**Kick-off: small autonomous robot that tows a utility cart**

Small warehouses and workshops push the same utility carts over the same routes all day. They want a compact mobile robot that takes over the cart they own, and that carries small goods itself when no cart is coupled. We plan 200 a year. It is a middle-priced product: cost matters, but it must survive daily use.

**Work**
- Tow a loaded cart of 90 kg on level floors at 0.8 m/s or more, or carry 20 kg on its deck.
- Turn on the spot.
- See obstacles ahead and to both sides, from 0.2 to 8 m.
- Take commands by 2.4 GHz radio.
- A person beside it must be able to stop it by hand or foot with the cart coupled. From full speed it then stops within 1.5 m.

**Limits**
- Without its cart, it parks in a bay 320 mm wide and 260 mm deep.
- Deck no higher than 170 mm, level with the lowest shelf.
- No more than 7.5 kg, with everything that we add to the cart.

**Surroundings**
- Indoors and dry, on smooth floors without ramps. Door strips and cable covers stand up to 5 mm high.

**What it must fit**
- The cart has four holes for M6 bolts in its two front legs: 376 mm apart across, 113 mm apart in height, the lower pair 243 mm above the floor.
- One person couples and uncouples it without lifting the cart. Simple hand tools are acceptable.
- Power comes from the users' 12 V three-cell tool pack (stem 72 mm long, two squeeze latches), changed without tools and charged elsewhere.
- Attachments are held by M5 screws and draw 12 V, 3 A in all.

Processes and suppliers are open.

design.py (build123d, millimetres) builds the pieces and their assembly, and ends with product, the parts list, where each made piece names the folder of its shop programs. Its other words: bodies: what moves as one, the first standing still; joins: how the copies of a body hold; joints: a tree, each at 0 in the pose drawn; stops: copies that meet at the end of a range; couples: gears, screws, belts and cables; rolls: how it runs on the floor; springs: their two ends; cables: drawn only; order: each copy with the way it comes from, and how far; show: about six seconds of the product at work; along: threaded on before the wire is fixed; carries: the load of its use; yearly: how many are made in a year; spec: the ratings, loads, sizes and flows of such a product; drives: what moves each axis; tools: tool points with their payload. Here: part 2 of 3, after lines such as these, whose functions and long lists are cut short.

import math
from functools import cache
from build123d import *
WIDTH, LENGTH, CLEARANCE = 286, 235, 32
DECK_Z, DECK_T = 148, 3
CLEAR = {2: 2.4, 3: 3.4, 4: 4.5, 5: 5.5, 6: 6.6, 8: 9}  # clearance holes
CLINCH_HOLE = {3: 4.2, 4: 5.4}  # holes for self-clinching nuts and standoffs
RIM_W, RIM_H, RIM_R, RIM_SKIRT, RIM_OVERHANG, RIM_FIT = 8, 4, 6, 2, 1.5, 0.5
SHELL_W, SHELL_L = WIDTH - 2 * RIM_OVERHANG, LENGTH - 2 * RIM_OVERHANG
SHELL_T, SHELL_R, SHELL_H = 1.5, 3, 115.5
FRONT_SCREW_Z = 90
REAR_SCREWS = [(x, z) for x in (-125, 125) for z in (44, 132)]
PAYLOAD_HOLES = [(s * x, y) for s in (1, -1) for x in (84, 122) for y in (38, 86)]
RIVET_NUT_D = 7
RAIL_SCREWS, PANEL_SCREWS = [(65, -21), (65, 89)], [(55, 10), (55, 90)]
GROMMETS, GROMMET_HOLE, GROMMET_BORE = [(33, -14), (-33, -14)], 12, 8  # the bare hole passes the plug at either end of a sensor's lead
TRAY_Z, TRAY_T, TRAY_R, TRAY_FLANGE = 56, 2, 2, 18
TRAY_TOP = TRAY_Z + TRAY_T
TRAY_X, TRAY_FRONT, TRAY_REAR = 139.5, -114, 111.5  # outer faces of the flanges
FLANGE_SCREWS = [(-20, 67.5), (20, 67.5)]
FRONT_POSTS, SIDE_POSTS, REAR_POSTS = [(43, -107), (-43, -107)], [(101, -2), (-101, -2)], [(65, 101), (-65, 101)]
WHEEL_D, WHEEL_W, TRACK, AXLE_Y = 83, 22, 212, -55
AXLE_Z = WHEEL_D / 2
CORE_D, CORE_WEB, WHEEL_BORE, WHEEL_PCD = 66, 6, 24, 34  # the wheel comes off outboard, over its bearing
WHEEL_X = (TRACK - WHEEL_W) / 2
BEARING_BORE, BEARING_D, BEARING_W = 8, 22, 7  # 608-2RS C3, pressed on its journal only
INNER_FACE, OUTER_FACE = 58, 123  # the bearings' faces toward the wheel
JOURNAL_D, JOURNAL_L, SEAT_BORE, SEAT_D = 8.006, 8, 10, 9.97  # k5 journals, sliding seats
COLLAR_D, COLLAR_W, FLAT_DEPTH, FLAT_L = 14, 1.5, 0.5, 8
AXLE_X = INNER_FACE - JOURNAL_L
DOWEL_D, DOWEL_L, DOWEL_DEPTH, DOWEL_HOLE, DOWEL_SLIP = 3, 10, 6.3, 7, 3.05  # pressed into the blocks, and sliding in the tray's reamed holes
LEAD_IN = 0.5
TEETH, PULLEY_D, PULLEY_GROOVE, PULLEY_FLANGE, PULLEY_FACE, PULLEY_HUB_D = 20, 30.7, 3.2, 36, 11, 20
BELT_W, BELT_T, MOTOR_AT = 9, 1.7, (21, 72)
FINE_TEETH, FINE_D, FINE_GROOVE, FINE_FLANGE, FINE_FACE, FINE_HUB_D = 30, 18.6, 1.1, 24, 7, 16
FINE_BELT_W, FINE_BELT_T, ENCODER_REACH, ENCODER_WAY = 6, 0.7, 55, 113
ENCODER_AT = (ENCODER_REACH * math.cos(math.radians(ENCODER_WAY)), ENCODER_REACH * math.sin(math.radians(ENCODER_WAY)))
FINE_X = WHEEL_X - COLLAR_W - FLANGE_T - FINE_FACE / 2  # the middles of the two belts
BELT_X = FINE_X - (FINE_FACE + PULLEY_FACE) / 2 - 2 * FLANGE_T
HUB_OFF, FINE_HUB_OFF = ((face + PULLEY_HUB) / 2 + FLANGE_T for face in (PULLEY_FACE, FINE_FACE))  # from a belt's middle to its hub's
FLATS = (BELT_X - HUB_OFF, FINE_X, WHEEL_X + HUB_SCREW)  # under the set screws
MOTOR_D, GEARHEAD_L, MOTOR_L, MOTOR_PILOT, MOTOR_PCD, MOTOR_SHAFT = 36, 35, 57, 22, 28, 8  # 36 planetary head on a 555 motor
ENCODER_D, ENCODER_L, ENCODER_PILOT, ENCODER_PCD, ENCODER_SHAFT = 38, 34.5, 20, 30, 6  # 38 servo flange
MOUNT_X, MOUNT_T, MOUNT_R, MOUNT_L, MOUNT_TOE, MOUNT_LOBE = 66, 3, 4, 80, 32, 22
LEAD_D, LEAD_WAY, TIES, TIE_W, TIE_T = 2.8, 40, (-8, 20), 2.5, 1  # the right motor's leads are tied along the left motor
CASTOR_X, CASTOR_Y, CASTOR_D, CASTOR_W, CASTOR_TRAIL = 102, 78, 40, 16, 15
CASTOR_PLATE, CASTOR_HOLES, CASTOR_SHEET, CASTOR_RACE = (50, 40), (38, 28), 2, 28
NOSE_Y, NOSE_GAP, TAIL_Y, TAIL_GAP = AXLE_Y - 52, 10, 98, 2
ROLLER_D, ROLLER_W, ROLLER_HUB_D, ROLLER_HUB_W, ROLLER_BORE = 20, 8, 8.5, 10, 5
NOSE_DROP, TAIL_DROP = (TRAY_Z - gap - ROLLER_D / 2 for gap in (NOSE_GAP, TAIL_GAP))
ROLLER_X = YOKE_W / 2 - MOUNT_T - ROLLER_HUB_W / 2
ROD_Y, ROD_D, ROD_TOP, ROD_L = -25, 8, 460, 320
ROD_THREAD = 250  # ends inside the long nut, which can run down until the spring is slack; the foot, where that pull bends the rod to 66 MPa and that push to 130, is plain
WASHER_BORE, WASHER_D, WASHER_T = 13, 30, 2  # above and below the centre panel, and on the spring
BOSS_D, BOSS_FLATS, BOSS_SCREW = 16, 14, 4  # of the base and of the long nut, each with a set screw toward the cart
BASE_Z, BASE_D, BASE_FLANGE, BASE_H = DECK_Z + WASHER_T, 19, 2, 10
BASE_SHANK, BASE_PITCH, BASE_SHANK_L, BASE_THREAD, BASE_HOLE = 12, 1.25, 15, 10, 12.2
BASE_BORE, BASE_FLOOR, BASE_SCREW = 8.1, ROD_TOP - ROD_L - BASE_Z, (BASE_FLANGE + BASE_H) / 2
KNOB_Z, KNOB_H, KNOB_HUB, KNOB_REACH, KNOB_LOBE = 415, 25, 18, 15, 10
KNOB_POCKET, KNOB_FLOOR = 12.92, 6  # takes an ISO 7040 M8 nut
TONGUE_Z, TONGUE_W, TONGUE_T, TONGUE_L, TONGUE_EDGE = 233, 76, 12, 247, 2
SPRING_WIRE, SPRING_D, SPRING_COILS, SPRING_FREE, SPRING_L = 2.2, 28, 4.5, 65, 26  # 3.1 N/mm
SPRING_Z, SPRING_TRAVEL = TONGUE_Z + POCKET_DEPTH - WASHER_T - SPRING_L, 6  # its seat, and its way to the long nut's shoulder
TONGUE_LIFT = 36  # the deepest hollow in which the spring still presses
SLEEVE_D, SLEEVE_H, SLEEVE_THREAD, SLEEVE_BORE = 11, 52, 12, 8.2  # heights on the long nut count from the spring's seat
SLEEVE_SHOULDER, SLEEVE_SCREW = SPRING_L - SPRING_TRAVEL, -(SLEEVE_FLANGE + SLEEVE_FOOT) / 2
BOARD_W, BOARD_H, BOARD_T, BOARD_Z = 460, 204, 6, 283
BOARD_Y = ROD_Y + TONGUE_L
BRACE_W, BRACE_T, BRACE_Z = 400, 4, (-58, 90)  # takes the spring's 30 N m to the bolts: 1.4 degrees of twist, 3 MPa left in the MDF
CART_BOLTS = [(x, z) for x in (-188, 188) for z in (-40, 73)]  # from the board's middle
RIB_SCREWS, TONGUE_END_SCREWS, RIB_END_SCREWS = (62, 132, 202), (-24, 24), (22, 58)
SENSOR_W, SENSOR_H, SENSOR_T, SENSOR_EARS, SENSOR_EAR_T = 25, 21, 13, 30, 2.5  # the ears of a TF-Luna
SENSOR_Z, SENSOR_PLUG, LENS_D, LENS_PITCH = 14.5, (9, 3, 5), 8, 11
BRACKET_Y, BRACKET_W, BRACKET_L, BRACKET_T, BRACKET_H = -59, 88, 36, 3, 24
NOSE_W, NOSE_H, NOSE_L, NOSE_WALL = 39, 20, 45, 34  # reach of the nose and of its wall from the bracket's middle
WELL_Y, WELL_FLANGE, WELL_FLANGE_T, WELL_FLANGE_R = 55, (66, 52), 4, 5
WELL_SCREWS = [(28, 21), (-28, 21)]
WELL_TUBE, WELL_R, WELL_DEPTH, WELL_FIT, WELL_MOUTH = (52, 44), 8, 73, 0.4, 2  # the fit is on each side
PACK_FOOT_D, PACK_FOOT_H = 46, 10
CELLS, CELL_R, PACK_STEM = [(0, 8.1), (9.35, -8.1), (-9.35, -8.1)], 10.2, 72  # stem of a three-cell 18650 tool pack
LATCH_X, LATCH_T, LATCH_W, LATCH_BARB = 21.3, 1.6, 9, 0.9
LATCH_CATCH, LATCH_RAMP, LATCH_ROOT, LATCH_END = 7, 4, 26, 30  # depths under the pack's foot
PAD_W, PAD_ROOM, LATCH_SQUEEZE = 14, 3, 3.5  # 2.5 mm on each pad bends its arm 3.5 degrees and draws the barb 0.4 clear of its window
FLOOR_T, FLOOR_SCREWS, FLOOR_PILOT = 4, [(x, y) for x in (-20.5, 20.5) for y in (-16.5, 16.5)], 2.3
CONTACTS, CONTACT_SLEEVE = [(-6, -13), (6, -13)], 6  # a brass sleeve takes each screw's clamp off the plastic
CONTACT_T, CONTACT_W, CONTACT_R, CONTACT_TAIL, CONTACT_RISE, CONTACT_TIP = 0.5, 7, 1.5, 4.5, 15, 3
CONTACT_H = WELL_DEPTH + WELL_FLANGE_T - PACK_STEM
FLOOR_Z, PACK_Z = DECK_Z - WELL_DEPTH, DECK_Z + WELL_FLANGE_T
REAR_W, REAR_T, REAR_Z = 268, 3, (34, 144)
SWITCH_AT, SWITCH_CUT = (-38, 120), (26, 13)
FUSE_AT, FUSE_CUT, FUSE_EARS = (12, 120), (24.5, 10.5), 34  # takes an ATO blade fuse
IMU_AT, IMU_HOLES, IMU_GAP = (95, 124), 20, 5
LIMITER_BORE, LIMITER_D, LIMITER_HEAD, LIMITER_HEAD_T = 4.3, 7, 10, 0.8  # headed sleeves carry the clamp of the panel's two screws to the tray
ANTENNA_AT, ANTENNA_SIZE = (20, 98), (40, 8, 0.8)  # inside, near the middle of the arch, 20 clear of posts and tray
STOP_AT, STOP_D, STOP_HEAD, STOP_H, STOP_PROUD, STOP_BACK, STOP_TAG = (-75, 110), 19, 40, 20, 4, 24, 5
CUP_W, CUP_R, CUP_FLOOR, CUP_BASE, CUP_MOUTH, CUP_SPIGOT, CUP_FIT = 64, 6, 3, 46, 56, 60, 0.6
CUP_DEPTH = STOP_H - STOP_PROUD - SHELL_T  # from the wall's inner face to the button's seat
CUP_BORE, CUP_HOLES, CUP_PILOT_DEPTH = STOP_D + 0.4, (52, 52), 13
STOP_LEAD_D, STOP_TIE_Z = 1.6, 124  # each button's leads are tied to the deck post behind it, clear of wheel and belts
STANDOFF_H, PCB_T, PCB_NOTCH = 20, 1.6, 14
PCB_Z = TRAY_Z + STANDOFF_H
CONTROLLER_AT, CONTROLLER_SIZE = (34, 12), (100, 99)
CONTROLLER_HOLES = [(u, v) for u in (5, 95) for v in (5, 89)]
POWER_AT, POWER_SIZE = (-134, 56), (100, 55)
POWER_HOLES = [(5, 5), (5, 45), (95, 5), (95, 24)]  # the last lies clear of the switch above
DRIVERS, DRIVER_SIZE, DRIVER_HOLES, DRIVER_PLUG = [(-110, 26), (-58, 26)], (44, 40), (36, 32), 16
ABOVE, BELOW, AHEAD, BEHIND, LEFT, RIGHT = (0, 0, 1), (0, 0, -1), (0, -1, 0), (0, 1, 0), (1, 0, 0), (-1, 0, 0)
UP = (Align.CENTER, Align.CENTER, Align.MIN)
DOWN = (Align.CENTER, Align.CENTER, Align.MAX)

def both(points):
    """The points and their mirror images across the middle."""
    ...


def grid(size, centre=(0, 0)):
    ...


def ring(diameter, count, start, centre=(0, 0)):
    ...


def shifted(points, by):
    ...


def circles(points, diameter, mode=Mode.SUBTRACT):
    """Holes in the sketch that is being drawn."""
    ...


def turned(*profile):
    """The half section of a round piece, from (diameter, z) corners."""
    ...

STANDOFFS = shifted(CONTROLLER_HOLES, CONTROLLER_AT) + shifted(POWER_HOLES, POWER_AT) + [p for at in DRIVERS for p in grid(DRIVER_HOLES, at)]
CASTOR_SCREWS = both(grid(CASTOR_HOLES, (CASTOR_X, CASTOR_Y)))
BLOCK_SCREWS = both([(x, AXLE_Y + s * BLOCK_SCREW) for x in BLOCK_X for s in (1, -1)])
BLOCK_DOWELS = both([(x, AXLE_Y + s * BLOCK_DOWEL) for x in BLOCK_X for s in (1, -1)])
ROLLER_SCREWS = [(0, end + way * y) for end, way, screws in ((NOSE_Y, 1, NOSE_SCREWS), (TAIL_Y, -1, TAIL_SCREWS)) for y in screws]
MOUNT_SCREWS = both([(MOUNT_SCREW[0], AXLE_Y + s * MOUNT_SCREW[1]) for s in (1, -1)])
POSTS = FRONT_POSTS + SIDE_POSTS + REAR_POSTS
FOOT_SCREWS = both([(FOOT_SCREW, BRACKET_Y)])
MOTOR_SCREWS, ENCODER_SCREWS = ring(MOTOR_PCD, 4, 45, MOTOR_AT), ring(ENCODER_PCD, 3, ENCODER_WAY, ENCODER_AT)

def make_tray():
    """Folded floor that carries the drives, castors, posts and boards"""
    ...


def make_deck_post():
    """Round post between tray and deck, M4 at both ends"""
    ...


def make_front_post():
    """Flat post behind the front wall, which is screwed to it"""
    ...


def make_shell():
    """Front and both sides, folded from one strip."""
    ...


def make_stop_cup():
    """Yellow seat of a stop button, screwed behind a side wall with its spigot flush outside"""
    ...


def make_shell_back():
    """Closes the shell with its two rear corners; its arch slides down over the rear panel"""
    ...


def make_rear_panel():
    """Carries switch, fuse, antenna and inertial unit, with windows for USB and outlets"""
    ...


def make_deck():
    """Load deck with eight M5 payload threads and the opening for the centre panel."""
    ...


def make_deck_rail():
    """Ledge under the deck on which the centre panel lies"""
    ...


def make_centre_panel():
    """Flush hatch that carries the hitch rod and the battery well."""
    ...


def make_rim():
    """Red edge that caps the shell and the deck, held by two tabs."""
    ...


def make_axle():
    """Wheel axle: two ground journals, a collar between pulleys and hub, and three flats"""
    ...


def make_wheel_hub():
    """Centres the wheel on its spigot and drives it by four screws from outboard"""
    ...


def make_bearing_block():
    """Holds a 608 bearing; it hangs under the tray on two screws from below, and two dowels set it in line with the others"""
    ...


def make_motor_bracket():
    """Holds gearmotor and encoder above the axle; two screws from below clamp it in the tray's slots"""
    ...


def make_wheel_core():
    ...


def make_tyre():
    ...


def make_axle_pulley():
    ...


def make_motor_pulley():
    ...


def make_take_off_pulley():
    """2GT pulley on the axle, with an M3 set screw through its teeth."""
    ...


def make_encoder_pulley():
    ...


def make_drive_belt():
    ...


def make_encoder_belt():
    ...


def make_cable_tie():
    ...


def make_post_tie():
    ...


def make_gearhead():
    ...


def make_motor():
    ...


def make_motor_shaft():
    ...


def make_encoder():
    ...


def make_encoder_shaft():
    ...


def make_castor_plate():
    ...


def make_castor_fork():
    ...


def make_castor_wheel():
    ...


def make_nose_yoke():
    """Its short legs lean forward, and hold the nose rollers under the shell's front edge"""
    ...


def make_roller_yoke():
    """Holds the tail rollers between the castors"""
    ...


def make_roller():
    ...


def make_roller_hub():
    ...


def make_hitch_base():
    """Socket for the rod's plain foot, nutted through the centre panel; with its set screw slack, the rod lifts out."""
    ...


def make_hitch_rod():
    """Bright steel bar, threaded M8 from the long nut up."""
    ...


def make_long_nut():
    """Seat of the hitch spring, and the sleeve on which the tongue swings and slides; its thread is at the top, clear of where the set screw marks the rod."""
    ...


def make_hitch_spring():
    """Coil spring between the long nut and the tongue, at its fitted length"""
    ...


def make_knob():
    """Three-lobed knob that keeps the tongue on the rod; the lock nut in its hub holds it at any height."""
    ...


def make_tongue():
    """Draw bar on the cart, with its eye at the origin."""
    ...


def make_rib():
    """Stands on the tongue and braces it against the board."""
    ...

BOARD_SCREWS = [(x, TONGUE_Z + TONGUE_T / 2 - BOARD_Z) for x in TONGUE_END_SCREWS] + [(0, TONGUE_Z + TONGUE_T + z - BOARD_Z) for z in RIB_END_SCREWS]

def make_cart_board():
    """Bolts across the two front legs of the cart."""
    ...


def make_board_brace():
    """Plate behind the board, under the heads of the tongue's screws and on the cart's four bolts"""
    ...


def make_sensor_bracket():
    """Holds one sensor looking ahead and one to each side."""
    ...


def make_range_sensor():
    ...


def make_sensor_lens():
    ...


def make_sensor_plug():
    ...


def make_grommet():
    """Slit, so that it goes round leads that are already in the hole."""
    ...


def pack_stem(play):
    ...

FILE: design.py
def make_battery():
    """Tool pack that drops in from above. Pinched at the two pads beside its foot, it lifts out."""
    outer = LATCH_X + LATCH_T
    with BuildPart() as pack:
        extrude(pack_stem(0), PACK_STEM, dir=BELOW)
        chamfer(pack.edges().group_by(Axis.Z)[0], 1)
        Cylinder(PACK_FOOT_D / 2, PACK_FOOT_H, align=UP)
        fillet(pack.edges().sort_by(Axis.Z)[-1], 3)
        with GridLocations(2 * (LATCH_X - PAD_ROOM) + PAD_W, 0, 2, 1):  # room behind the pads
            Box(PAD_W, PAD_W + 1, PACK_FOOT_H, align=UP, mode=Mode.SUBTRACT)
        with BuildSketch(Plane.XZ):  # roots of the latches
            Polygon((CELL_R, -LATCH_ROOT), (CELL_R, -LATCH_END), (LATCH_X, -LATCH_END), (outer, LATCH_T - LATCH_END), (outer, -LATCH_ROOT), align=None)
            mirror(about=Plane.YZ)
        extrude(amount=LATCH_W / 2, both=True)
    return pack.part


def make_battery_latch():
    """Springy arm of the pack: it rises from the stem, past its barb, to a ribbed pad above the well's flange."""
    outer = LATCH_X + LATCH_T
    with BuildPart() as latch:
        with BuildSketch(Plane.XZ):
            Polygon((outer, -LATCH_ROOT), (outer, -LATCH_CATCH - LATCH_RAMP), (outer + LATCH_BARB, -LATCH_CATCH), (outer, -LATCH_CATCH),
                    (outer, PACK_FOOT_H), (LATCH_X, PACK_FOOT_H), (LATCH_X, -LATCH_ROOT), align=None)
        extrude(amount=LATCH_W / 2, both=True)
        with BuildSketch(Plane.XZ):
            with Locations((LATCH_X, 1)):
                Rectangle(LATCH_T, PACK_FOOT_H - 1, align=Align.MIN)
            with Locations((outer, (PACK_FOOT_H + 1) / 2)), GridLocations(0, 3, 1, 3):
                Circle(0.7)
        extrude(amount=PAD_W / 2, both=True)
    return latch.part


def make_battery_well():
    """Red socket: a flange on the centre panel, and a keyed tube under it."""
    with BuildPart() as well:
        with BuildSketch():
            RectangleRounded(*WELL_FLANGE, WELL_FLANGE_R)
            circles(WELL_SCREWS, CLEAR[3])
        extrude(amount=WELL_FLANGE_T)
        chamfer(well.faces().sort_by(Axis.Z)[-1].outer_wire().edges(), LEAD_IN)
        with BuildSketch():
            RectangleRounded(*WELL_TUBE, WELL_R)
        extrude(amount=-WELL_DEPTH)
        extrude(Plane.XY.offset(WELL_FLANGE_T) * pack_stem(WELL_FIT), WELL_DEPTH + WELL_FLANGE_T, dir=(0, 0, -1), mode=Mode.SUBTRACT)
        chamfer(well.faces().sort_by(Axis.Z)[-1].inner_wires().sort_by(SortBy.LENGTH)[-1].edges(), WELL_MOUTH)
        way, top = LATCH_X + LATCH_T + WELL_FIT / 2, WELL_FLANGE_T
        with BuildSketch(Plane.XZ):  # ways for the latches, and windows for their barbs
            with Locations((0, top)):
                Rectangle(2 * way, LATCH_END + 1, align=(Align.CENTER, Align.MAX))
                Trapezoid(2 * (way + 1), 1, 45, rotation=180, align=(Align.CENTER, Align.MIN))
            with Locations((0, top - LATCH_CATCH + 0.1)):
                Rectangle(WELL_TUBE[0], LATCH_RAMP + 1, align=(Align.CENTER, Align.MAX))
        extrude(amount=LATCH_W / 2 + WELL_FIT, both=True, mode=Mode.SUBTRACT)
        with Locations(*[(x, y, -WELL_DEPTH) for x, y in FLOOR_SCREWS]):
            Cylinder(FLOOR_PILOT / 2, 11, align=UP, mode=Mode.SUBTRACT)
    return well.part


def make_contact_plate():
    """Floor of the well; its ribs keep the two contacts straight and apart"""
    with BuildPart() as plate:
        with BuildSketch():
            RectangleRounded(*WELL_TUBE, WELL_R)
            circles(FLOOR_SCREWS, CLEAR[3])
            circles(CONTACTS, CONTACT_SLEEVE + 0.2)
        extrude(amount=-FLOOR_T)
        (x, y), way = CONTACTS[1], CONTACT_W / 2 + 0.3
        with Locations((0, y + 2)):
            Box(2 * (x - way), 12, 2, align=UP)
        with Locations(*both([(x + way + 1, y + 2)])):
            Box(2, 10, 2, align=UP)
    return plate.part


def contact_slope():
    """Length of the contact's straight leaf, so that its crest stands CONTACT_H high."""
    a = math.radians(CONTACT_RISE)
    return (CONTACT_H - CONTACT_T - (2 * CONTACT_R + CONTACT_T) * (1 - math.cos(a))) / math.sin(a)


def make_battery_contact():
    """Leaf spring that presses on a pad at the pack's tip"""
    r = CONTACT_R + CONTACT_T / 2
    with BuildPart() as contact:
        with BuildSketch(Plane.YZ):
            with BuildLine():
                tail = Line((-CONTACT_TAIL, CONTACT_T / 2), (CONTACT_TAIL, CONTACT_T / 2))
                root = JernArc(tail @ 1, tail % 1, r, CONTACT_RISE)
                leaf = PolarLine(root @ 1, contact_slope(), CONTACT_RISE)
                crest = JernArc(leaf @ 1, leaf % 1, r, -2 * CONTACT_RISE)
                PolarLine(crest @ 1, CONTACT_TIP, -CONTACT_RISE)
            trace(line_width=CONTACT_T)
        extrude(amount=CONTACT_W / 2, both=True)
        Hole(CLEAR[3] / 2, 1)
    return contact.part


def make_ring_terminal():
    with BuildPart() as terminal:
        with BuildSketch():
            Circle(3.5)
            Rectangle(7, 4, align=(Align.MIN, Align.CENTER))
            Circle(1.6, mode=Mode.SUBTRACT)
        extrude(amount=0.8)
        with Locations((6, 0, 2.5)):
            Cylinder(2.4, 7, rotation=(0, 90, 0), align=UP)
    return terminal.part


# Electrics


def notched_board(size, at, holes, post):
    """A board with a notch in its rear edge for a deck post."""
    with BuildPart() as board:
        with BuildSketch():
            RectangleRounded(*size, 2, align=(Align.MIN, Align.MIN))
            with Locations((post[0] - at[0], size[1])):
                SlotCenterToCenter(2 * (at[1] + size[1] - post[1]), PCB_NOTCH, rotation=90, mode=Mode.SUBTRACT)
            circles(holes, 3.2)
        extrude(amount=PCB_T)
    return board.part


def make_controller_board():
    """ESP32 with USB, I2C multiplexer, port expander and the robot's ports"""
    return notched_board(CONTROLLER_SIZE, CONTROLLER_AT, CONTROLLER_HOLES, REAR_POSTS[0])


def make_power_board():
    """Drive relay with its brake resistor, controller feed and four 12 V outlets"""
    return notched_board(POWER_SIZE, POWER_AT, POWER_HOLES, REAR_POSTS[1])


def make_motor_driver():
    with BuildPart() as driver:
        with BuildSketch():
            RectangleRounded(*DRIVER_SIZE, 2)
            circles(grid(DRIVER_HOLES), 3.2)
        extrude(amount=PCB_T)
        with Locations((0, 0, PCB_T)):
            with GridLocations(0, 2 * DRIVER_PLUG, 1, 2):  # XT30 for motor and supply
                Box(10.2, 5.2, 11, align=UP)
            with Locations((18, 0)):  # PWM socket
                Box(4.5, 8, 6, align=UP)
            with Locations((-16, 0)), GridLocations(0, 9, 1, 2):
                Cylinder(4, 12, align=UP)
    return driver.part


def make_driver_heat_sink():
    with BuildPart() as sink:
        Box(22, 20, 2.5, align=UP)
        with GridLocations(4.2, 0, 6, 1):
            Box(1, 20, 14, align=UP)
    return sink.part


def make_main_switch():
    width, height = SWITCH_CUT[0] - 0.2, SWITCH_CUT[1] - 0.2
    with BuildPart() as switch:
        Box(width + 4, height + 3, 1.5, align=UP)
        Box(width - 4, height, 18, align=DOWN)
        with BuildSketch(Plane.XZ):
            Polygon((-9, 1.5), (9, 1.5), (9, 3), (0, 2), (-9, 1.8), align=None)  # rocker
        extrude(amount=4.5, both=True)
        arm = width / 2
        with BuildSketch(Plane.XZ):  # snap arms
            Polygon((arm - 2, -18), (arm, -18), (arm, -9), (arm + 0.7, -REAR_T), (arm, -REAR_T), (arm, -1), (arm - 0.9, -1), (arm - 0.9, -16), (arm - 2, -16), align=None)
            mirror(about=Plane.YZ)
        extrude(amount=3, both=True)
        with Locations((0, 0, -18)), GridLocations(12, 0, 2, 1):
            Box(0.8, 6.3, 8, align=DOWN)
    return switch.part


def make_fuse_holder():
    with BuildPart() as holder:
        with BuildSketch():
            SlotCenterToCenter(FUSE_EARS - 4, 14)
            circles(ring(FUSE_EARS, 2, 0), CLEAR[3])
        extrude(amount=1.2)
        Box(FUSE_CUT[0] - 0.5, FUSE_CUT[1] - 0.5, 18, align=DOWN)
        with Locations((0, 0, -18)), GridLocations(9.3, 0, 2, 1):
            Box(0.8, 6.3, 8, align=DOWN)
        with Locations((0, 0, 3)):
            Box(19.3, 5.3, 12.3, align=DOWN, mode=Mode.SUBTRACT)
            with GridLocations(9.3, 0, 2, 1):  # clips that grip the blades
                Box(5.4, 0.61, 19, align=DOWN, mode=Mode.SUBTRACT)
    return holder.part


def make_fuse():
    with BuildPart() as fuse:
        with Locations((0, 0, 3)):
            Box(19.1, 5.1, 12.3, align=DOWN)
            with GridLocations(9.3, 0, 2, 1):
                Box(5.2, 0.65, 18.8, align=DOWN)
    return fuse.part


def make_stop_button():
    with BuildPart() as button:
        revolve(turned((0, -STOP_BACK), (STOP_D - 2, -STOP_BACK), (STOP_D - 2, -14), (STOP_D, -14), (STOP_D, 0), (25, 0), (24, 6), (16, 6), (16, 11), (0, 11)), Axis.Z)
        with Locations((0, 0, STOP_H)):
            Cylinder(STOP_HEAD / 2, STOP_H - 11, align=DOWN)
        fillet(button.edges().sort_by(Axis.Z)[-1], 6)
        with Locations((0, 0, -STOP_BACK)), GridLocations(3, 0, 2, 1):
            Box(0.5, 2.8, STOP_TAG, align=DOWN)
    return button.part


def make_stop_button_nut():
    with BuildPart() as nut:
        with BuildSketch():
            RegularPolygon(11, 6, major_radius=False)
            Circle(STOP_D / 2, mode=Mode.SUBTRACT)
        extrude(amount=3)
    return nut.part


def make_inertial_unit():
    with BuildPart() as unit:
        with BuildSketch():
            RectangleRounded(IMU_HOLES + 8, 20, 2)
            circles(ring(IMU_HOLES, 2, 0), 3.2)
        extrude(amount=PCB_T)
        with Locations((0, 4, PCB_T)):
            Box(5.2, 3.8, 1.1, align=UP)
        with Locations((0, -6, PCB_T)):  # I2C socket
            Box(10, 4.5, 6, align=UP)
    return unit.part


def make_antenna():
    """Printed dipole on an adhesive back; its lead is soldered on at the middle"""
    with BuildPart() as antenna:
        with BuildSketch():
            RectangleRounded(*ANTENNA_SIZE[:2], 1)
        extrude(amount=ANTENNA_SIZE[2])
        with Locations((0, 0, ANTENNA_SIZE[2])):
            Box(3, 4, 1.5, align=UP)
    return antenna.part


# Standard parts


@cache
def screw(d, length, head):
    """A screw with its bearing face at the origin: a socket "button" or "cap" head, or a "pan" head with a cross recess."""
    across, high = {"button": (1.9 * d, 0.55 * d), "cap": (1.5 * d + (1 if d > 2 else 0.8), d), "pan": (1.9 * d, 0.8 * d)}[head]
    across = 10.5 if (head, d) == ("button", 6) else across
    with BuildPart() as part:
        with BuildSketch(Plane.XZ):
            with BuildLine():
                rim = (across / 2, {"button": 0.15, "cap": 0.9, "pan": 0.45}[head] * high)
                crown = ({"button": 0.22, "cap": 0.45, "pan": 0.3}[head] * across, high)
                Polyline(crown, (0, high), (0, -length), (0.38 * d, -length), (d / 2, 0.12 * d - length), (d / 2, 0), (across / 2, 0), rim)
                SagittaArc(rim, crown, -0.1 * math.dist(rim, crown))
            make_face()
        revolve(axis=Axis.Z)
        with BuildSketch(Plane.XY.offset(high)):
            if head == "pan":
                Rectangle(0.9 * d, 0.22 * d)
                Rectangle(0.22 * d, 0.9 * d)
            else:
                RegularPolygon((0.4 if head == "cap" else 0.32) * d, 6, major_radius=False)
        extrude(amount=-0.55 * high, mode=Mode.SUBTRACT)
    return part.part


@cache
def set_screw(d, length):
    with BuildPart() as part:
        revolve(turned((0, 0), (d, 0), (d, 0.12 * d - length), (0.76 * d, -length), (0, -length)), Axis.Z)
        with BuildSketch():
            RegularPolygon(d / 4, 6, major_radius=False)
        extrude(amount=-d / 2, mode=Mode.SUBTRACT)
    return part.part


@cache
def nut(d, locking=False):
    flats, high, full = {2: (4, 1.6, 0), 3: (5.5, 2.4, 4), 4: (7, 3.2, 5), 5: (8, 4.7, 6.2), 6: (10, 5.2, 7), 8: (13, 6.8, 9.2), 12: (18, 6, 0)}[d]
    with BuildPart() as part:
        with BuildSketch():
            RegularPolygon(flats / 2, 6, major_radius=False)
        extrude(amount=high)
        revolve(turned((0, 0), (flats, 0), (1.2 * flats, 0.08 * flats), (1.2 * flats, high - 0.08 * flats), (flats, high), (0, high)), Axis.Z, mode=Mode.INTERSECT)
        if locking:
            with Locations((0, 0, high)):
                Cone(0.47 * flats, 0.4 * flats, full - high, align=UP)
        Hole(d / 2)
    return part.part


@cache
def round_part(*profile):
    with BuildPart() as part:
        revolve(turned(*profile), Axis.Z)
    return part.part


def tube(bore, outside, length):
    return round_part((bore, 0), (outside, 0), (outside, length), (bore, length))


def pin(d, start, end):
    return round_part((0, start), (0.8 * d, start), (d, start + 0.1 * d), (d, end - 0.1 * d), (0.8 * d, end), (0, end))


def clinch_nut(d):
    body, high = {3: (6.3, 1.5), 4: (7.9, 2)}[d]
    return round_part((d, -0.9), (CLINCH_HOLE[d], -0.9), (CLINCH_HOLE[d], 0), (body, 0), (body, high), (d, high))


def make_limiter():
    """Headed sleeve, as long under its head as the rear panel is thick"""
    return round_part((LIMITER_BORE, -REAR_T), (LIMITER_D - LEAD_IN, -REAR_T), (LIMITER_D, LEAD_IN / 2 - REAR_T), (LIMITER_D, 0),
                      (LIMITER_HEAD, 0), (LIMITER_HEAD, LIMITER_HEAD_T), (LIMITER_BORE, LIMITER_HEAD_T))


def make_rivet_nut():
    """M5 blind rivet nut as set, its body folded out under the deck."""
    return round_part((5, 0.8), (10, 0.8), (10, 0), (RIVET_NUT_D, 0), (RIVET_NUT_D, -DECK_T), (8.6, -DECK_T), (8.6, -DECK_T - 1), (RIVET_NUT_D, -DECK_T - 1.5), (RIVET_NUT_D, -10), (5, -10))


# Places


def upright(points, z):
    return [Pos(x, y, z) for x, y in points]


def hanging(points, z):
    return [Pos(x, y, z) * Rot(180, 0, 0) for x, y in points]


def forward(points, y):
    """At (x, z) on a wall, facing ahead."""
    return [Pos(x, y, z) * Rot(90, 0, 0) for x, z in points]


def backward(points, y):
    return [Pos(x, y, z) * Rot(-90, 0, 180) for x, z in points]

DRIVES = [Pos(0, AXLE_Y, AXLE_Z) * Rot(0, 0, turn) for turn in (0, 180)]  # left, right: the same pieces turned about


def outward(x, *points):
    """On both drives, at (y, z) from the axle, with the piece's axis pointing outward."""
    return [drive * Plane.YZ.location * Pos(y, z, x) for drive in DRIVES for y, z in points or [(0, 0)]]


def radial(places, bore, length, on_flat=True):
    """Set screws in these hubs: from above onto the shaft's flat, or a quarter turn on, onto its round."""
    return [at * Rot(0, 0, 0 if on_flat else -90) * Pos(0, bore / 2 - on_flat * FLAT_DEPTH + length) * Rot(-90, 0, 0) for at in places]


def inward(x, *points):
    return [at * Rot(0, 180, 0) for at in outward(x, *points)]


DRIVE_HUBS = ((outward(FLATS[0]), SEAT_BORE), (inward(BELT_X + HUB_OFF, MOTOR_AT), MOTOR_SHAFT))
REAR_Y = TRAY_REAR + REAR_T
BRACKET = Pos(0, BRACKET_Y, DECK_Z)
SENSORS = [BRACKET * Rot(0, 0, turn) * Pos(0, -reach, SENSOR_Z) * Rot(90, 0, 0) for turn, reach in ((0, NOSE_WALL), (90, BRACKET_W / 2), (-90, BRACKET_W / 2))]
EARS = [at * Pos(x, 0) for at in SENSORS for x, _ in ring(SENSOR_EARS, 2, 0)]
CASTORS = both([(CASTOR_X, CASTOR_Y)])
YOKES = [Pos(0, NOSE_Y, TRAY_Z), Pos(0, TAIL_Y, TRAY_Z) * Rot(0, 0, 180)]
ROLLERS = [at * Pos(s * ROLLER_X, 0, -drop) * Rot(0, s * 90, 0) for at, drop in zip(YOKES, (NOSE_DROP, TAIL_DROP)) for s in (1, -1)]  # each with its axis toward its leg
CUPS = [Pos(s * (SHELL_W / 2 - SHELL_T), *STOP_AT) * Rot(0, s * 90, 0) for s in (1, -1)]  # left, right
STOP_SEATS = [at * Pos(0, 0, -CUP_DEPTH) for at in CUPS]
WELL_CONTACTS = shifted(CONTACTS, (0, WELL_Y))
TERMINALS = [at * Rot(0, 0, turn) for at, turn in zip(hanging(WELL_CONTACTS, FLOOR_Z - FLOOR_T), (-160, -90))]
FUSE_SCREWS, IMU_SCREWS = ring(FUSE_EARS, 2, 0, FUSE_AT), ring(IMU_HOLES, 2, 0, IMU_AT)
BOLTS, ROD = shifted(CART_BOLTS, (0, BOARD_Z)), [(0, ROD_Y)]
UNDER_DECK, BRACE_Y = DECK_Z - DECK_T, BOARD_Y + BOARD_T + BRACE_T

if __name__ == "__main__":
    def copies(places, piece):
        return [at * piece for at in places]

    assembly = Compound(children=[
        Pos(0, 0, TRAY_Z) * make_tray(),  # Tray-1
        *copies(upright(CASTOR_SCREWS + BLOCK_SCREWS + ROLLER_SCREWS, TRAY_TOP) + forward(FLANGE_SCREWS, TRAY_REAR - TRAY_T), clinch_nut(4)),  # Tray nut
        *copies(upright(STANDOFFS, TRAY_Z), tube(3, CLINCH_HOLE[3], STANDOFF_H)),  # Standoff
        *copies(upright(SIDE_POSTS + REAR_POSTS, TRAY_TOP), make_deck_post()),  # Deck post
        *copies(upright(FRONT_POSTS, TRAY_TOP), make_front_post()),  # Front post
        *copies(hanging(POSTS, TRAY_Z), screw(4, 12, "button")),  # Post screw

        *copies(outward(AXLE_X), make_axle()),  # Axle
        *copies(outward(WHEEL_X), make_wheel_hub()),  # Wheel hub
        *copies([at for on_flat in (True, False) for at in radial(outward(FLATS[2]), SEAT_BORE, 6, on_flat)], set_screw(5, 6)),  # Hub set screw
        *copies(outward(WHEEL_X), make_wheel_core()),  # Wheel core
        *copies(outward(WHEEL_X), make_tyre()),  # Tyre
        *copies(outward((TRACK + CORE_WEB) / 2, *ring(WHEEL_PCD, 4, 45)), screw(4, 14, "cap")),  # Wheel screw
        *copies(outward(BELT_X), make_axle_pulley()),  # Axle pulley
        *copies(outward(FINE_X), make_take_off_pulley()),  # Take-off pulley
        *copies(outward(INNER_FACE - BEARING_W) + outward(OUTER_FACE), tube(BEARING_BORE, 12.5, BEARING_W)),  # Bearing inner ring
        *copies(outward(INNER_FACE - BEARING_W) + outward(OUTER_FACE), tube(12.6, BEARING_D, BEARING_W)),  # Bearing outer ring
        *copies(outward(INNER_FACE) + inward(OUTER_FACE), make_bearing_block()),  # Bearing block
        *copies(upright(BLOCK_DOWELS, TRAY_Z - DOWEL_DEPTH), pin(DOWEL_D, 0, DOWEL_L)),  # Dowel
        *copies(hanging(BLOCK_SCREWS, AXLE_Z), screw(4, 20, "cap")),  # Block screw

        *copies(DRIVES, make_motor_bracket()),  # Motor bracket
        *copies(upright(MOUNT_SCREWS, TRAY_TOP + MOUNT_T), clinch_nut(4)),  # Bracket nut
        *copies(hanging(MOUNT_SCREWS, TRAY_Z), screw(4, 8, "button")),  # Bracket screw
        *copies(outward(MOUNT_X, MOTOR_AT), make_gearhead()),  # Gearhead
        *copies(outward(MOUNT_X - GEARHEAD_L, MOTOR_AT), make_motor()),  # Motor
        *copies(outward(MOUNT_X, MOTOR_AT), make_motor_shaft()),  # Motor shaft
        *copies(outward(MOUNT_X + MOUNT_T, *MOTOR_SCREWS), screw(3, 8, "button")),  # Motor screw
        *copies(inward(BELT_X, MOTOR_AT), make_motor_pulley()),  # Motor pulley
        *copies(outward(MOUNT_X, ENCODER_AT), make_encoder()),  # Encoder
        *copies(outward(MOUNT_X, ENCODER_AT), make_encoder_shaft()),  # Encoder shaft
        *copies(outward(MOUNT_X + MOUNT_T, *ENCODER_SCREWS), screw(3, 8, "button")),  # Encoder screw
        *copies(outward(FINE_X, ENCODER_AT), make_encoder_pulley()),  # Encoder pulley
        *copies([at for hubs, bore in DRIVE_HUBS for on_flat in (True, False) for at in radial(hubs, bore, 6, on_flat)], set_screw(4, 6)),  # Pulley set screw
        *copies(radial(outward(FINE_X), SEAT_BORE, 4) + radial(outward(FINE_X - FINE_HUB_OFF, ENCODER_AT), ENCODER_SHAFT, 4), set_screw(3, 4)),  # Small set screw
        *copies(outward(BELT_X), make_drive_belt()),  # Drive belt
        *copies(outward(FINE_X), make_encoder_belt()),  # Encoder belt
        *copies([outward(x, MOTOR_AT)[0] * Rot(0, 0, LEAD_WAY) for x in TIES], make_cable_tie()),  # Cable tie

        *copies(upright(CASTORS, TRAY_Z), make_castor_plate()),  # Castor plate
        *copies(upright(CASTORS, TRAY_Z), make_castor_fork()),  # Castor fork
        *copies([at * Pos(0, CASTOR_TRAIL) * Rot(0, 90, 0) for at in upright(CASTORS, CASTOR_D / 2)], make_castor_wheel()),  # Castor wheel
        *copies(hanging(CASTOR_SCREWS, TRAY_Z - CASTOR_SHEET), screw(4, 8, "button")),  # Castor screw

        YOKES[0] * make_nose_yoke(),  # Nose yoke-1
        YOKES[1] * make_roller_yoke(),  # Roller yoke-1
        *copies(hanging(ROLLER_SCREWS, TRAY_Z - MOUNT_T), screw(4, 8, "button")),  # Yoke screw
        *copies(ROLLERS, make_roller()),  # Roller
        *copies(ROLLERS, make_roller_hub()),  # Roller hub
        *copies([at * Pos(0, 0, ROLLER_HUB_W / 2 + MOUNT_T) for at in ROLLERS], screw(ROLLER_BORE, 20, "button")),  # Roller bolt
        *copies([at * Pos(0, 0, -ROLLER_HUB_W / 2) * Rot(180, 0, 0) for at in ROLLERS], nut(ROLLER_BORE, True)),  # Roller nut

        Pos(*CONTROLLER_AT, PCB_Z) * make_controller_board(),  # Controller board-1
        Pos(*POWER_AT, PCB_Z) * make_power_board(),  # Power board-1
        *copies(upright(DRIVERS, PCB_Z), make_motor_driver()),  # Motor driver
        *copies(upright(DRIVERS, PCB_Z + PCB_T), make_driver_heat_sink()),  # Driver heat sink
        *copies(upright(STANDOFFS, PCB_Z + PCB_T), screw(3, 8, "button")),  # Board screw

        Pos(0, REAR_Y) * Rot(90, 0, 0) * make_rear_panel(),  # Rear panel-1
        *copies(backward(FLANGE_SCREWS, REAR_Y), make_limiter()),  # Rear panel sleeve
        *copies(backward(FLANGE_SCREWS, REAR_Y + LIMITER_HEAD_T), screw(4, 8, "button")),  # Rear panel screw
        *copies(forward([ANTENNA_AT], TRAY_REAR), make_antenna()),  # Antenna
        *copies(backward([SWITCH_AT], REAR_Y), make_main_switch()),  # Main switch
        *copies(backward([FUSE_AT], REAR_Y), make_fuse_holder()),  # Fuse holder
        *copies(backward([FUSE_AT], REAR_Y), make_fuse()),  # Fuse
        *copies(backward(FUSE_SCREWS, REAR_Y + 1.2), screw(3, 10, "button")),  # Fuse holder screw
        *copies(forward(FUSE_SCREWS, TRAY_REAR), nut(3, True)),  # Fuse holder nut
        *copies(forward([IMU_AT], TRAY_REAR - IMU_GAP), make_inertial_unit()),  # Inertial unit
        *copies(forward(IMU_SCREWS, TRAY_REAR), tube(3.2, 6, IMU_GAP)),  # Nylon spacer
        *copies(backward(IMU_SCREWS, REAR_Y), screw(3, 16, "pan")),  # Nylon screw
        *copies(forward(IMU_SCREWS, TRAY_REAR - IMU_GAP - PCB_T), nut(3)),  # Nylon nut

        Pos(0, 0, CLEARANCE) * make_shell(),  # Shell-1
        Pos(0, 0, CLEARANCE) * make_shell_back(),  # Shell back-1
        *copies(forward([(x, FRONT_SCREW_Z) for x, _ in FRONT_POSTS], -SHELL_L / 2) + backward(REAR_SCREWS, SHELL_L / 2), screw(4, 12, "button")),  # Shell screw
        *copies(forward(REAR_SCREWS, TRAY_REAR), nut(4, True)),  # Shell nut
        *copies(CUPS, make_stop_cup()),  # Stop cup
        *copies([cup * at for cup in CUPS for at in upright(grid(CUP_HOLES), SHELL_T)], screw(2.9, 13, "pan")),  # Stop cup screw
        *copies(STOP_SEATS, make_stop_button()),  # Stop button
        *copies([at * Pos(0, 0, -CUP_FLOOR) * Rot(180, 0, 0) for at in STOP_SEATS], make_stop_button_nut()),  # Stop button nut
        *copies([Pos(x, y, STOP_TIE_Z) * Rot(0, 0, turn) for (x, y), turn in zip(SIDE_POSTS, (0, 180))], make_post_tie()),  # Post tie

        Pos(0, 0, UNDER_DECK) * make_deck(),  # Deck-1
        *copies(upright(PAYLOAD_HOLES, DECK_Z), make_rivet_nut()),  # Payload nut
        *copies([Pos(0, 0, UNDER_DECK - DECK_T / 2) * Rot(0, turn, 0) for turn in (0, 180)], make_deck_rail()),  # Deck rail
        *copies(hanging(FOOT_SCREWS, UNDER_DECK) + hanging(both(RAIL_SCREWS), UNDER_DECK - DECK_T), clinch_nut(4)),  # Deck nut
        *copies(hanging(both(PANEL_SCREWS), UNDER_DECK - DECK_T), clinch_nut(3)),  # Panel nut
        *copies(upright(both(RAIL_SCREWS), DECK_Z), screw(4, 10, "button")),  # Rail screw
        *copies(upright(FRONT_POSTS + REAR_POSTS, DECK_Z), screw(4, 12, "button")),  # Deck screw
        Pos(0, 0, DECK_Z) * make_rim(),  # Rim-1
        *copies(upright(SIDE_POSTS, DECK_Z + RIM_H), screw(4, 16, "pan")),  # Rim screw

        Pos(0, 0, UNDER_DECK) * make_centre_panel(),  # Centre panel-1
        *copies(upright(both(PANEL_SCREWS), DECK_Z), screw(3, 10, "button")),  # Panel screw
        *copies(upright(GROMMETS, DECK_Z), make_grommet()),  # Grommet
        Pos(0, WELL_Y, DECK_Z) * make_battery_well(),  # Battery well-1
        *copies(upright(shifted(WELL_SCREWS, (0, WELL_Y)), DECK_Z + WELL_FLANGE_T), screw(3, 12, "button")),  # Well screw
        *copies(hanging(shifted(WELL_SCREWS, (0, WELL_Y)), UNDER_DECK), nut(3, True)),  # Well nut
        Pos(0, WELL_Y, FLOOR_Z) * make_contact_plate(),  # Contact plate-1
        *copies(hanging(shifted(FLOOR_SCREWS, (0, WELL_Y)), FLOOR_Z - FLOOR_T), screw(2.9, 13, "pan")),  # Contact plate screw
        *copies(upright(WELL_CONTACTS, FLOOR_Z), make_battery_contact()),  # Battery contact
        *copies(upright(WELL_CONTACTS, FLOOR_Z + CONTACT_T), screw(3, 10, "button")),  # Contact screw
        *copies(upright(WELL_CONTACTS, FLOOR_Z - FLOOR_T), tube(3.2, CONTACT_SLEEVE, FLOOR_T)),  # Contact sleeve
        *copies(TERMINALS, make_ring_terminal()),  # Ring terminal
        *copies(hanging(WELL_CONTACTS, FLOOR_Z - FLOOR_T - 0.8), nut(3, True)),  # Contact nut
        Pos(0, WELL_Y, PACK_Z) * make_battery(),  # Battery-1
        *copies([Pos(0, WELL_Y, PACK_Z) * Rot(0, 0, turn) for turn in (0, 180)], make_battery_latch()),  # Battery latch

        BRACKET * make_sensor_bracket(),  # Sensor bracket-1
        *copies(upright(FOOT_SCREWS, DECK_Z + BRACKET_T), screw(4, 10, "button")),  # Foot screw
        *copies(SENSORS, make_range_sensor()),  # Range sensor
        *copies([at * Pos(x, 0, SENSOR_T - 2) for at in SENSORS for x, _ in ring(LENS_PITCH, 2, 0)], make_sensor_lens()),  # Sensor lens
        *copies([at * Pos(0, SENSOR_H / 2 - 3, SENSOR_PLUG[1]) for at in SENSORS], make_sensor_plug()),  # Sensor plug
        *copies([at * Pos(0, 0, SENSOR_EAR_T) for at in EARS], screw(2, 8, "cap")),  # Sensor screw
        *copies([at * Pos(0, 0, -BRACKET_T) * Rot(180, 0, 0) for at in EARS], nut(2)),  # Sensor nut

        Pos(0, ROD_Y, BASE_Z) * make_hitch_base(),  # Hitch base-1
        *copies(upright(ROD, DECK_Z) + hanging(ROD, UNDER_DECK) + upright(ROD, SPRING_Z + SPRING_L), tube(WASHER_BORE, WASHER_D, WASHER_T)),  # Rod washer
        *copies(hanging(ROD, UNDER_DECK - WASHER_T), nut(BASE_SHANK)),  # Base nut
        Pos(0, ROD_Y, ROD_TOP) * make_hitch_rod(),  # Hitch rod-1
        Pos(0, ROD_Y, SPRING_Z) * make_long_nut(),  # Long nut-1
        *copies(backward([(0, BASE_Z + BASE_SCREW), (0, SPRING_Z + SLEEVE_SCREW)], ROD_Y + ROD_D / 2 + 4), set_screw(BOSS_SCREW, 4)),  # Rod set screw
        Pos(0, ROD_Y, SPRING_Z) * make_hitch_spring(),  # Hitch spring-1
        Pos(0, ROD_Y, KNOB_Z) * make_knob(),  # Knob-1
        Pos(0, ROD_Y, KNOB_Z + KNOB_FLOOR) * nut(ROD_D, True),  # Knob nut-1

        Pos(0, ROD_Y, TONGUE_Z) * make_tongue(),  # Tongue-1
        Pos(0, BOARD_Y, TONGUE_Z + TONGUE_T) * make_rib(),  # Rib-1
        Pos(0, BOARD_Y, BOARD_Z) * Rot(90, 0, 0) * make_cart_board(),  # Cart board-1
        Pos(0, BRACE_Y, BOARD_Z) * Rot(90, 0, 0) * make_board_brace(),  # Board brace-1
        *copies(hanging([(0, ROD_Y + y) for y in RIB_SCREWS], TONGUE_Z) + backward(shifted(BOARD_SCREWS, (0, BOARD_Z)), BRACE_Y), screw(4.2, 38, "pan")),  # Tongue screw
        *copies(forward(BOLTS, BOARD_Y), screw(6, 25, "button")),  # Cart bolt
        *copies(backward(BOLTS, BRACE_Y), tube(6.4, 12, 1.6)),  # Cart washer
        *copies(backward(BOLTS, BRACE_Y + 1.6), nut(6, True)),  # Cart nut
    ])


def named(piece, *numbers):
    return [f"{piece}-{n}" for n in numbers]


def first(piece, count, start=1):
    return named(piece, *range(start, start + count))


def put(copies, way=None, travel=40):
    step = {"put": [copies] if isinstance(copies, str) else copies}
    return step | {"from": way, "travel": travel} if way else step


def made(name, material, finish, **more):
    return {name: {"folder": name.lower().replace(" ", "_"), "material": material, "finish": finish, **more}}


def bought(name, what, finish=None, grams=None, **more):
    return {name: {"bought": what, **({"finish": finish} if finish else {}), **({"grams": grams} if grams else {}), **more}}


def tapped(d, pitch, start, end, male=False):
    return {"male": male, "d": d, "pitch": pitch, "from": list(start), "to": list(end)}


def lead(d, colour, *points):
    """A cable on the chassis; a point is (x, y, z), or that and the way the cable runs there."""
    return {"d": d, "finish": f"{colour} plastic", "through": [["chassis", list(p[0]), list(p[1])] if len(p) == 2 else ["chassis", list(p)] for p in points]}


def port(board, at, dx=0, dy=0):
    return board[0] + at[0] + dx, board[1] + at[1] + dy, PCB_Z + PCB_T


SIDES = [(1, "left", LEFT, RIGHT), (2, "right", RIGHT, LEFT)]  # copy number, name, outboard, inboard
SHEET, BAR, RED, WHITE, BLACK = "aluminium 5052-H32", "aluminium 6061-T6", "#d81e32 plastic", "#f2f2f4 paint", "blackened steel"
GEARMOTOR = "planetary gear motor 36 mm, brushed 12 V 100 W peak, 27:1, 230 rpm, output shaft in two ball bearings for 250 N radial"
ENCODER = "optical encoder 38 mm, 600 pulses, 5 V"
WHEEL, CASTOR = "wheel 83 x 22, polyurethane on a nylon core", "swivel castor 40 mm, nylon wheel, 25 kg"
SENSOR = "time-of-flight range sensor 0.2 to 8 m, I2C, 5 V 0.35 W"
DRIVER = "H-bridge motor driver 12 V 20 A, PWM input, with heat sink"
STOP = "latching emergency stop button 19 mm, mushroom head 40 mm, 12 V 5 A, normally closed"
PACK = "lithium-ion tool battery 12 V 3 Ah 36 Wh with protection, thermistor and squeeze latches"
ROLLER = "ball-bearing roller 20 x 8, bore 5, polyurethane tread, 30 kg"
PULLEY_THREAD = [tapped(4, 0.7, (x * PULLEY_HUB_D / 2, y * PULLEY_HUB_D / 2, -HUB_OFF), (3 * x, 3 * y, -HUB_OFF)) for x, y in ((0, 1), (1, 0))]

# The M4 screws that clamp only thin sheet, or that pass the ABS panel, are bought with a dry nylon patch on their thread (DIN 267-28).
# Every set screw, and every other screw in a metal thread without a lock nut, goes in with medium thread locker.
PATCH = "with nylon locking patch"
PIECES = {
    **made("Tray", SHEET, "aluminium"),
    **made("Deck post", BAR, "aluminium"),
    **made("Front post", BAR, "aluminium"),
    **made("Axle", "stainless steel 304", "stainless steel"),
    **made("Wheel hub", BAR, "aluminium"),
    **made("Bearing block", BAR, "aluminium"),
    **made("Motor bracket", SHEET, "aluminium"),
    **made("Nose yoke", SHEET, "aluminium"),
    **made("Roller yoke", SHEET, "aluminium"),
    **made("Controller board", "FR4", "green plastic"),
    **made("Power board", "FR4", "green plastic"),
    **made("Rear panel", "ABS", "#f2f2f4 plastic"),
    **made("Shell", SHEET, WHITE),
    **made("Shell back", SHEET, WHITE),
    **made("Stop cup", "PETG", "#f2c200 plastic"),
    **made("Deck", SHEET, WHITE),
    **made("Deck rail", SHEET, "aluminium"),
    **made("Centre panel", SHEET, WHITE),
    **made("Rim", "PA12", RED),
    **made("Battery well", "PETG", "#b01828 plastic"),
    **made("Contact plate", "PETG", "#b01828 plastic"),
    **made("Battery contact", "phosphor bronze", "tin", flexible=True),
    **made("Sensor bracket", "PETG", RED),
    **made("Hitch base", "stainless steel 303", "stainless steel", threads=[tapped(BASE_SHANK, BASE_PITCH, (0, 0, -BASE_SHANK_L), (0, 0, BASE_THREAD - BASE_SHANK_L), True)]),
    **made("Hitch rod", "steel C45", "zinc steel", threads=[tapped(ROD_D, 1.25, (0, 0, 0), (0, 0, -ROD_THREAD), True)]),
    **made("Long nut", "stainless steel 303", "stainless steel", threads=[tapped(ROD_D, 1.25, (0, 0, SLEEVE_H), (0, 0, SLEEVE_H - SLEEVE_THREAD))]),
    **made("Hitch spring", "spring steel", BLACK),
    **made("Tongue", "HDPE", "#f4f6f2 plastic"),
    **made("Rib", "HDPE", "#f4f6f2 plastic"),
    **made("Cart board", "MDF", "MDF"),
    **made("Board brace", SHEET, "aluminium"),
    **bought("Gearhead", GEARMOTOR, BLACK, 240, threads=[tapped(3, 0.5, (x, y, 0), (x, y, -7)) for x, y in ring(MOTOR_PCD, 4, 45)]),
    **bought("Motor", GEARMOTOR, "zinc steel", 260),
    **bought("Motor shaft", GEARMOTOR, "steel", 15),
    **bought("Encoder", ENCODER, "black paint", 110, threads=[tapped(3, 0.5, (x, y, 0), (x, y, -7)) for x, y in ring(ENCODER_PCD, 3, ENCODER_WAY)]),
    **bought("Encoder shaft", ENCODER, "steel", 7),
    **bought("Wheel core", WHEEL, "black plastic", 34, material="PA6"),
    **bought("Tyre", WHEEL, "grey rubber", 48, material="TPU"),
    **bought("Axle pulley", "timing pulley HTD 5M, 20 teeth, bore 10", "aluminium", 25, threads=PULLEY_THREAD),
    **bought("Motor pulley", "timing pulley HTD 5M, 20 teeth, bore 8, without flanges", "aluminium", 25, threads=PULLEY_THREAD),
    **bought("Take-off pulley", "timing pulley 2GT, 30 teeth, bore 10, without hub", "aluminium", 5, threads=[tapped(3, 0.5, (0, FINE_D / 2, 0), (0, 4, 0))]),
    **bought("Encoder pulley", "timing pulley 2GT, 30 teeth, bore 6, without flanges", "aluminium", 8, threads=[tapped(3, 0.5, (0, FINE_HUB_D / 2, -FINE_HUB_OFF), (0, 2, -FINE_HUB_OFF))]),
    **bought("Drive belt", "timing belt HTD 250-5M-9", "black rubber", 9, material="rubber CR"),
    **bought("Encoder belt", "timing belt 170-2GT-6", "black rubber", 1.3, material="rubber CR"),
    **bought("Cable tie", "cable tie 2.5 x 160", "black plastic", 0.4, material="PA6"),
    **bought("Post tie", "cable tie 2.5 x 160", "black plastic", 0.2, material="PA6"),
    **bought("Castor plate", CASTOR, "zinc steel", 42),
    **bought("Castor fork", CASTOR, "zinc steel", 42),
    **bought("Castor wheel", CASTOR, "white plastic", 18, material="PA6"),
    **bought("Roller", ROLLER, "black rubber", 6, material="TPU"),
    **bought("Roller hub", ROLLER, "steel", 3),
    **bought("Motor driver", DRIVER, "#203f8a plastic", 24),
    **bought("Driver heat sink", DRIVER, "black paint", 8, material=BAR),
    **bought("Main switch", "rocker switch 12 V 25 A", "black plastic", 8, material="PA6"),
    **bought("Fuse holder", "panel holder for an ATO blade fuse, 30 A", "black plastic", 9, material="PA6"),
    **bought("Fuse", "ATO blade fuse 20 A", "yellow plastic", 1.5),
    **bought("Stop button", STOP, "red paint", 28, threads=[tapped(STOP_D, 1, (0, 0, 0), (0, 0, -14), True)]),
    **bought("Stop button nut", "panel nut M19x1", "nickel", 3, threads=[tapped(STOP_D, 1, (0, 0, 0), (0, 0, 3))]),
    **bought("Inertial unit", "inertial module with magnetometer, I2C, 5 V", "#203f8a plastic", 3),
    **bought("Antenna", "adhesive antenna 2.4 GHz, 40 x 8, with a 120 mm coaxial lead and U.FL plug", "black plastic", 1),
    **bought("Rear panel sleeve", "headed brass compression limiter M4, 4.3 x 7 x 3", "brass", 1, material="brass C360"),

    **bought("Battery", PACK, "#b81a26 plastic", 193, material="PC-ABS"),
    **bought("Battery latch", PACK, "#b81a26 plastic", 1, material="PC-ABS", flexible=True),
    **bought("Contact sleeve", "brass spacer 3.2 x 6 x 4", "brass", 0.7, material="brass C360"),
    **bought("Ring terminal", "crimp ring terminal M3 for 2.5 mm2", "tin", 1, material="copper"),
    **bought("Range sensor", SENSOR, "black plastic", 4.6),
    **bought("Sensor lens", SENSOR, "#3a4048 plastic", 0.1),
    **bought("Sensor plug", "keyed cable plug, 6 poles at 1.25", "white plastic", 0.2, material="PA6"),
    **bought("Grommet", "split cable grommet for a 12 hole", "black rubber", 0.6, material="rubber NBR"),
    **bought("Knob", "three-lobe through knob for an M8 nut", "black plastic", 9, material="PA6"),
    **bought("Payload nut", "blind rivet nut M5", "dark grey paint", 1.8, material="mild steel S235", set=True, threads=[tapped(5, 0.8, (0, 0, 0.8), (0, 0, -10))]),
    **bought("Nylon spacer", "nylon spacer 3.2 x 6 x 5", "white plastic", 0.1, material="PA6"),
    **bought("Nylon screw", "ISO7045 M3x16", "white plastic", material="PA6"),
    **bought("Nylon nut", "ISO4032 M3", "white plastic", material="PA6"),
    **bought("Rod washer", "penny washer 13 x 30 x 2", BLACK, 9),
    **bought("Deck screw", f"ISO7380 M4x12 {PATCH}", "zinc steel"),
    **{name: {"bought": what, "finish": BLACK} for what, names in {
        f"ISO7380 M4x12 {PATCH}": ["Shell screw"], "ISO7380 M4x10": ["Rail screw", "Foot screw"], "ISO7380 M3x10": ["Panel screw", "Fuse holder screw"],
        "ISO7380 M3x12": ["Well screw"], "ISO7380 M6x25": ["Cart bolt"], f"ISO7380 M4x8 {PATCH}": ["Rear panel screw"],
        "ISO4026 M5x6": ["Hub set screw"], "ISO4026 M4x4": ["Rod set screw"], "ISO4026 M4x6": ["Pulley set screw"], "ISO4026 M3x4": ["Small set screw"]}.items() for name in names},
    **{name: {"bought": what} for what, names in {
        "BEARING 608": ["Bearing inner ring", "Bearing outer ring"], f"ISO2338 {DOWEL_D}x{DOWEL_L}": ["Dowel"], f"STANDOFF M3x{STANDOFF_H}": ["Standoff"],
        "CLINCH M4": ["Tray nut", "Bracket nut", "Deck nut"], "CLINCH M3": ["Panel nut"],
        f"ISO7380 M4x12 {PATCH}": ["Post screw"], f"ISO7380 M4x8 {PATCH}": ["Bracket screw", "Castor screw", "Yoke screw"], "ISO7380 M5x20": ["Roller bolt"],
        "ISO7380 M3x8": ["Motor screw", "Encoder screw", "Board screw"], "ISO7380 M3x10": ["Contact screw"],
        "ISO4762 M4x14": ["Wheel screw"], "ISO4762 M4x20": ["Block screw"], "ISO4762 M2x8": ["Sensor screw"], "ISO7045 M4x16": ["Rim screw"],
        "TAPPING 2.9x13": ["Contact plate screw", "Stop cup screw"], "TAPPING 4.2x38": ["Tongue screw"],
        "ISO10511 M3": ["Fuse holder nut", "Well nut", "Contact nut"], "ISO10511 M4": ["Shell nut"], "ISO7040 M5": ["Roller nut"], "ISO7040 M6": ["Cart nut"], "ISO7040 M8": ["Knob nut"],
        "ISO4032 M2": ["Sensor nut"], "ISO4035 M12x1.25": ["Base nut"], "ISO7089 M6": ["Cart washer"]}.items() for name in names},
}

BODIES = {"chassis": ["Tray-1"], "battery": ["Battery-1"], **{f"roller {n}": [f"Roller-{n}"] for n in (1, 2, 3, 4)},
          "tongue": ["Tongue-1", "Rib-1", "Cart board-1", "Board brace-1", "Rod washer-3", *first("Tongue screw", 7), *first("Cart bolt", 4), *first("Cart washer", 4), *first("Cart nut", 4)]}
LATCHES = [{"name": f"{side} latch", "type": "hinge", "on": "battery", "moves": f"{side} latch", "at": [s * (LATCH_X + LATCH_T / 2), WELL_Y, PACK_Z - LATCH_ROOT],
            "axis": [0, -s, 0], "range": [0, LATCH_SQUEEZE], "flexes": f"Battery latch-{n}"} for n, side, (s, *_), _ in SIDES]
JOINTS = [
    # The cart carries the tongue and holds it down on the spring, so the floor sets its height on the rod. To uncouple, the long nut is run down
    # until the spring is slack, and the rod is lifted out of its socket by the knob and stays with the tongue; the cart is left out
    {"name": "hitch", "type": "turn-slide", "on": "chassis", "moves": "tongue", "at": [0, ROD_Y, TONGUE_Z + TONGUE_T / 2], "axis": ABOVE, "range": [-SPRING_TRAVEL, TONGUE_LIFT], "holds_by": "load"},
    # The robot turns aside under the tongue to have its pack changed
    {"name": "battery", "type": "slide", "on": "chassis", "moves": "battery", "at": [0, WELL_Y, PACK_Z], "axis": ABOVE, "range": [0, PACK_STEM + 3], "comes_out": True,
     "after": {"hitch.turn": 90, **{latch["name"]: LATCH_SQUEEZE for latch in LATCHES}}, "holds_by": "hand"},
    *LATCHES,
    *[{"name": f"roller {n}", "type": "hinge", "on": "chassis", "moves": f"roller {n}", "at": list(at.position), "axis": LEFT} for n, at in enumerate(ROLLERS, 1)],
]
STOPS = [{"joint": "hitch.slide", "at": -SPRING_TRAVEL, "between": ["Rod washer-3", "Long nut-1"]}, {"joint": "battery", "at": 0, "between": ["Battery-1", "Battery well-1"]}]
JOINS = [
    *[[c, "Tray-1", "press"] for c in first("Tray nut", 22) + first("Standoff", len(STANDOFFS))],
    *[[c, "Deck-1", "stake"] for c in first("Payload nut", 8)],
    *[[c, "Deck-1", "press"] for c in first("Deck nut", 2)],
    *[[c, "Centre panel-1", "snap"] for c in first("Grommet", 2)],
    *[[f"Sensor plug-{n}", f"Range sensor-{n}", "press"] for n in (1, 2, 3)],  # each plug also has a small latch
    *[[c, "Motor-1", "tie"] for c in first("Cable tie", len(TIES))], *[[f"Post tie-{n}", f"Deck post-{n}", "tie"] for n in (1, 2)],
    ["Shell back-1", "Shell-1", "weld"],  # two TIG butt seams, before the powder coat
    ["Antenna-1", "Rear panel-1", "glue"],  # by its own acrylic adhesive, on the degreased panel
    ["Main switch-1", "Rear panel-1", "snap"], ["Fuse-1", "Fuse holder-1", "press"], ["Knob nut-1", "Knob-1", "press"],
]
COUPLES, WHEEL_DRIVES, DRIVE_STEPS = [], [], []
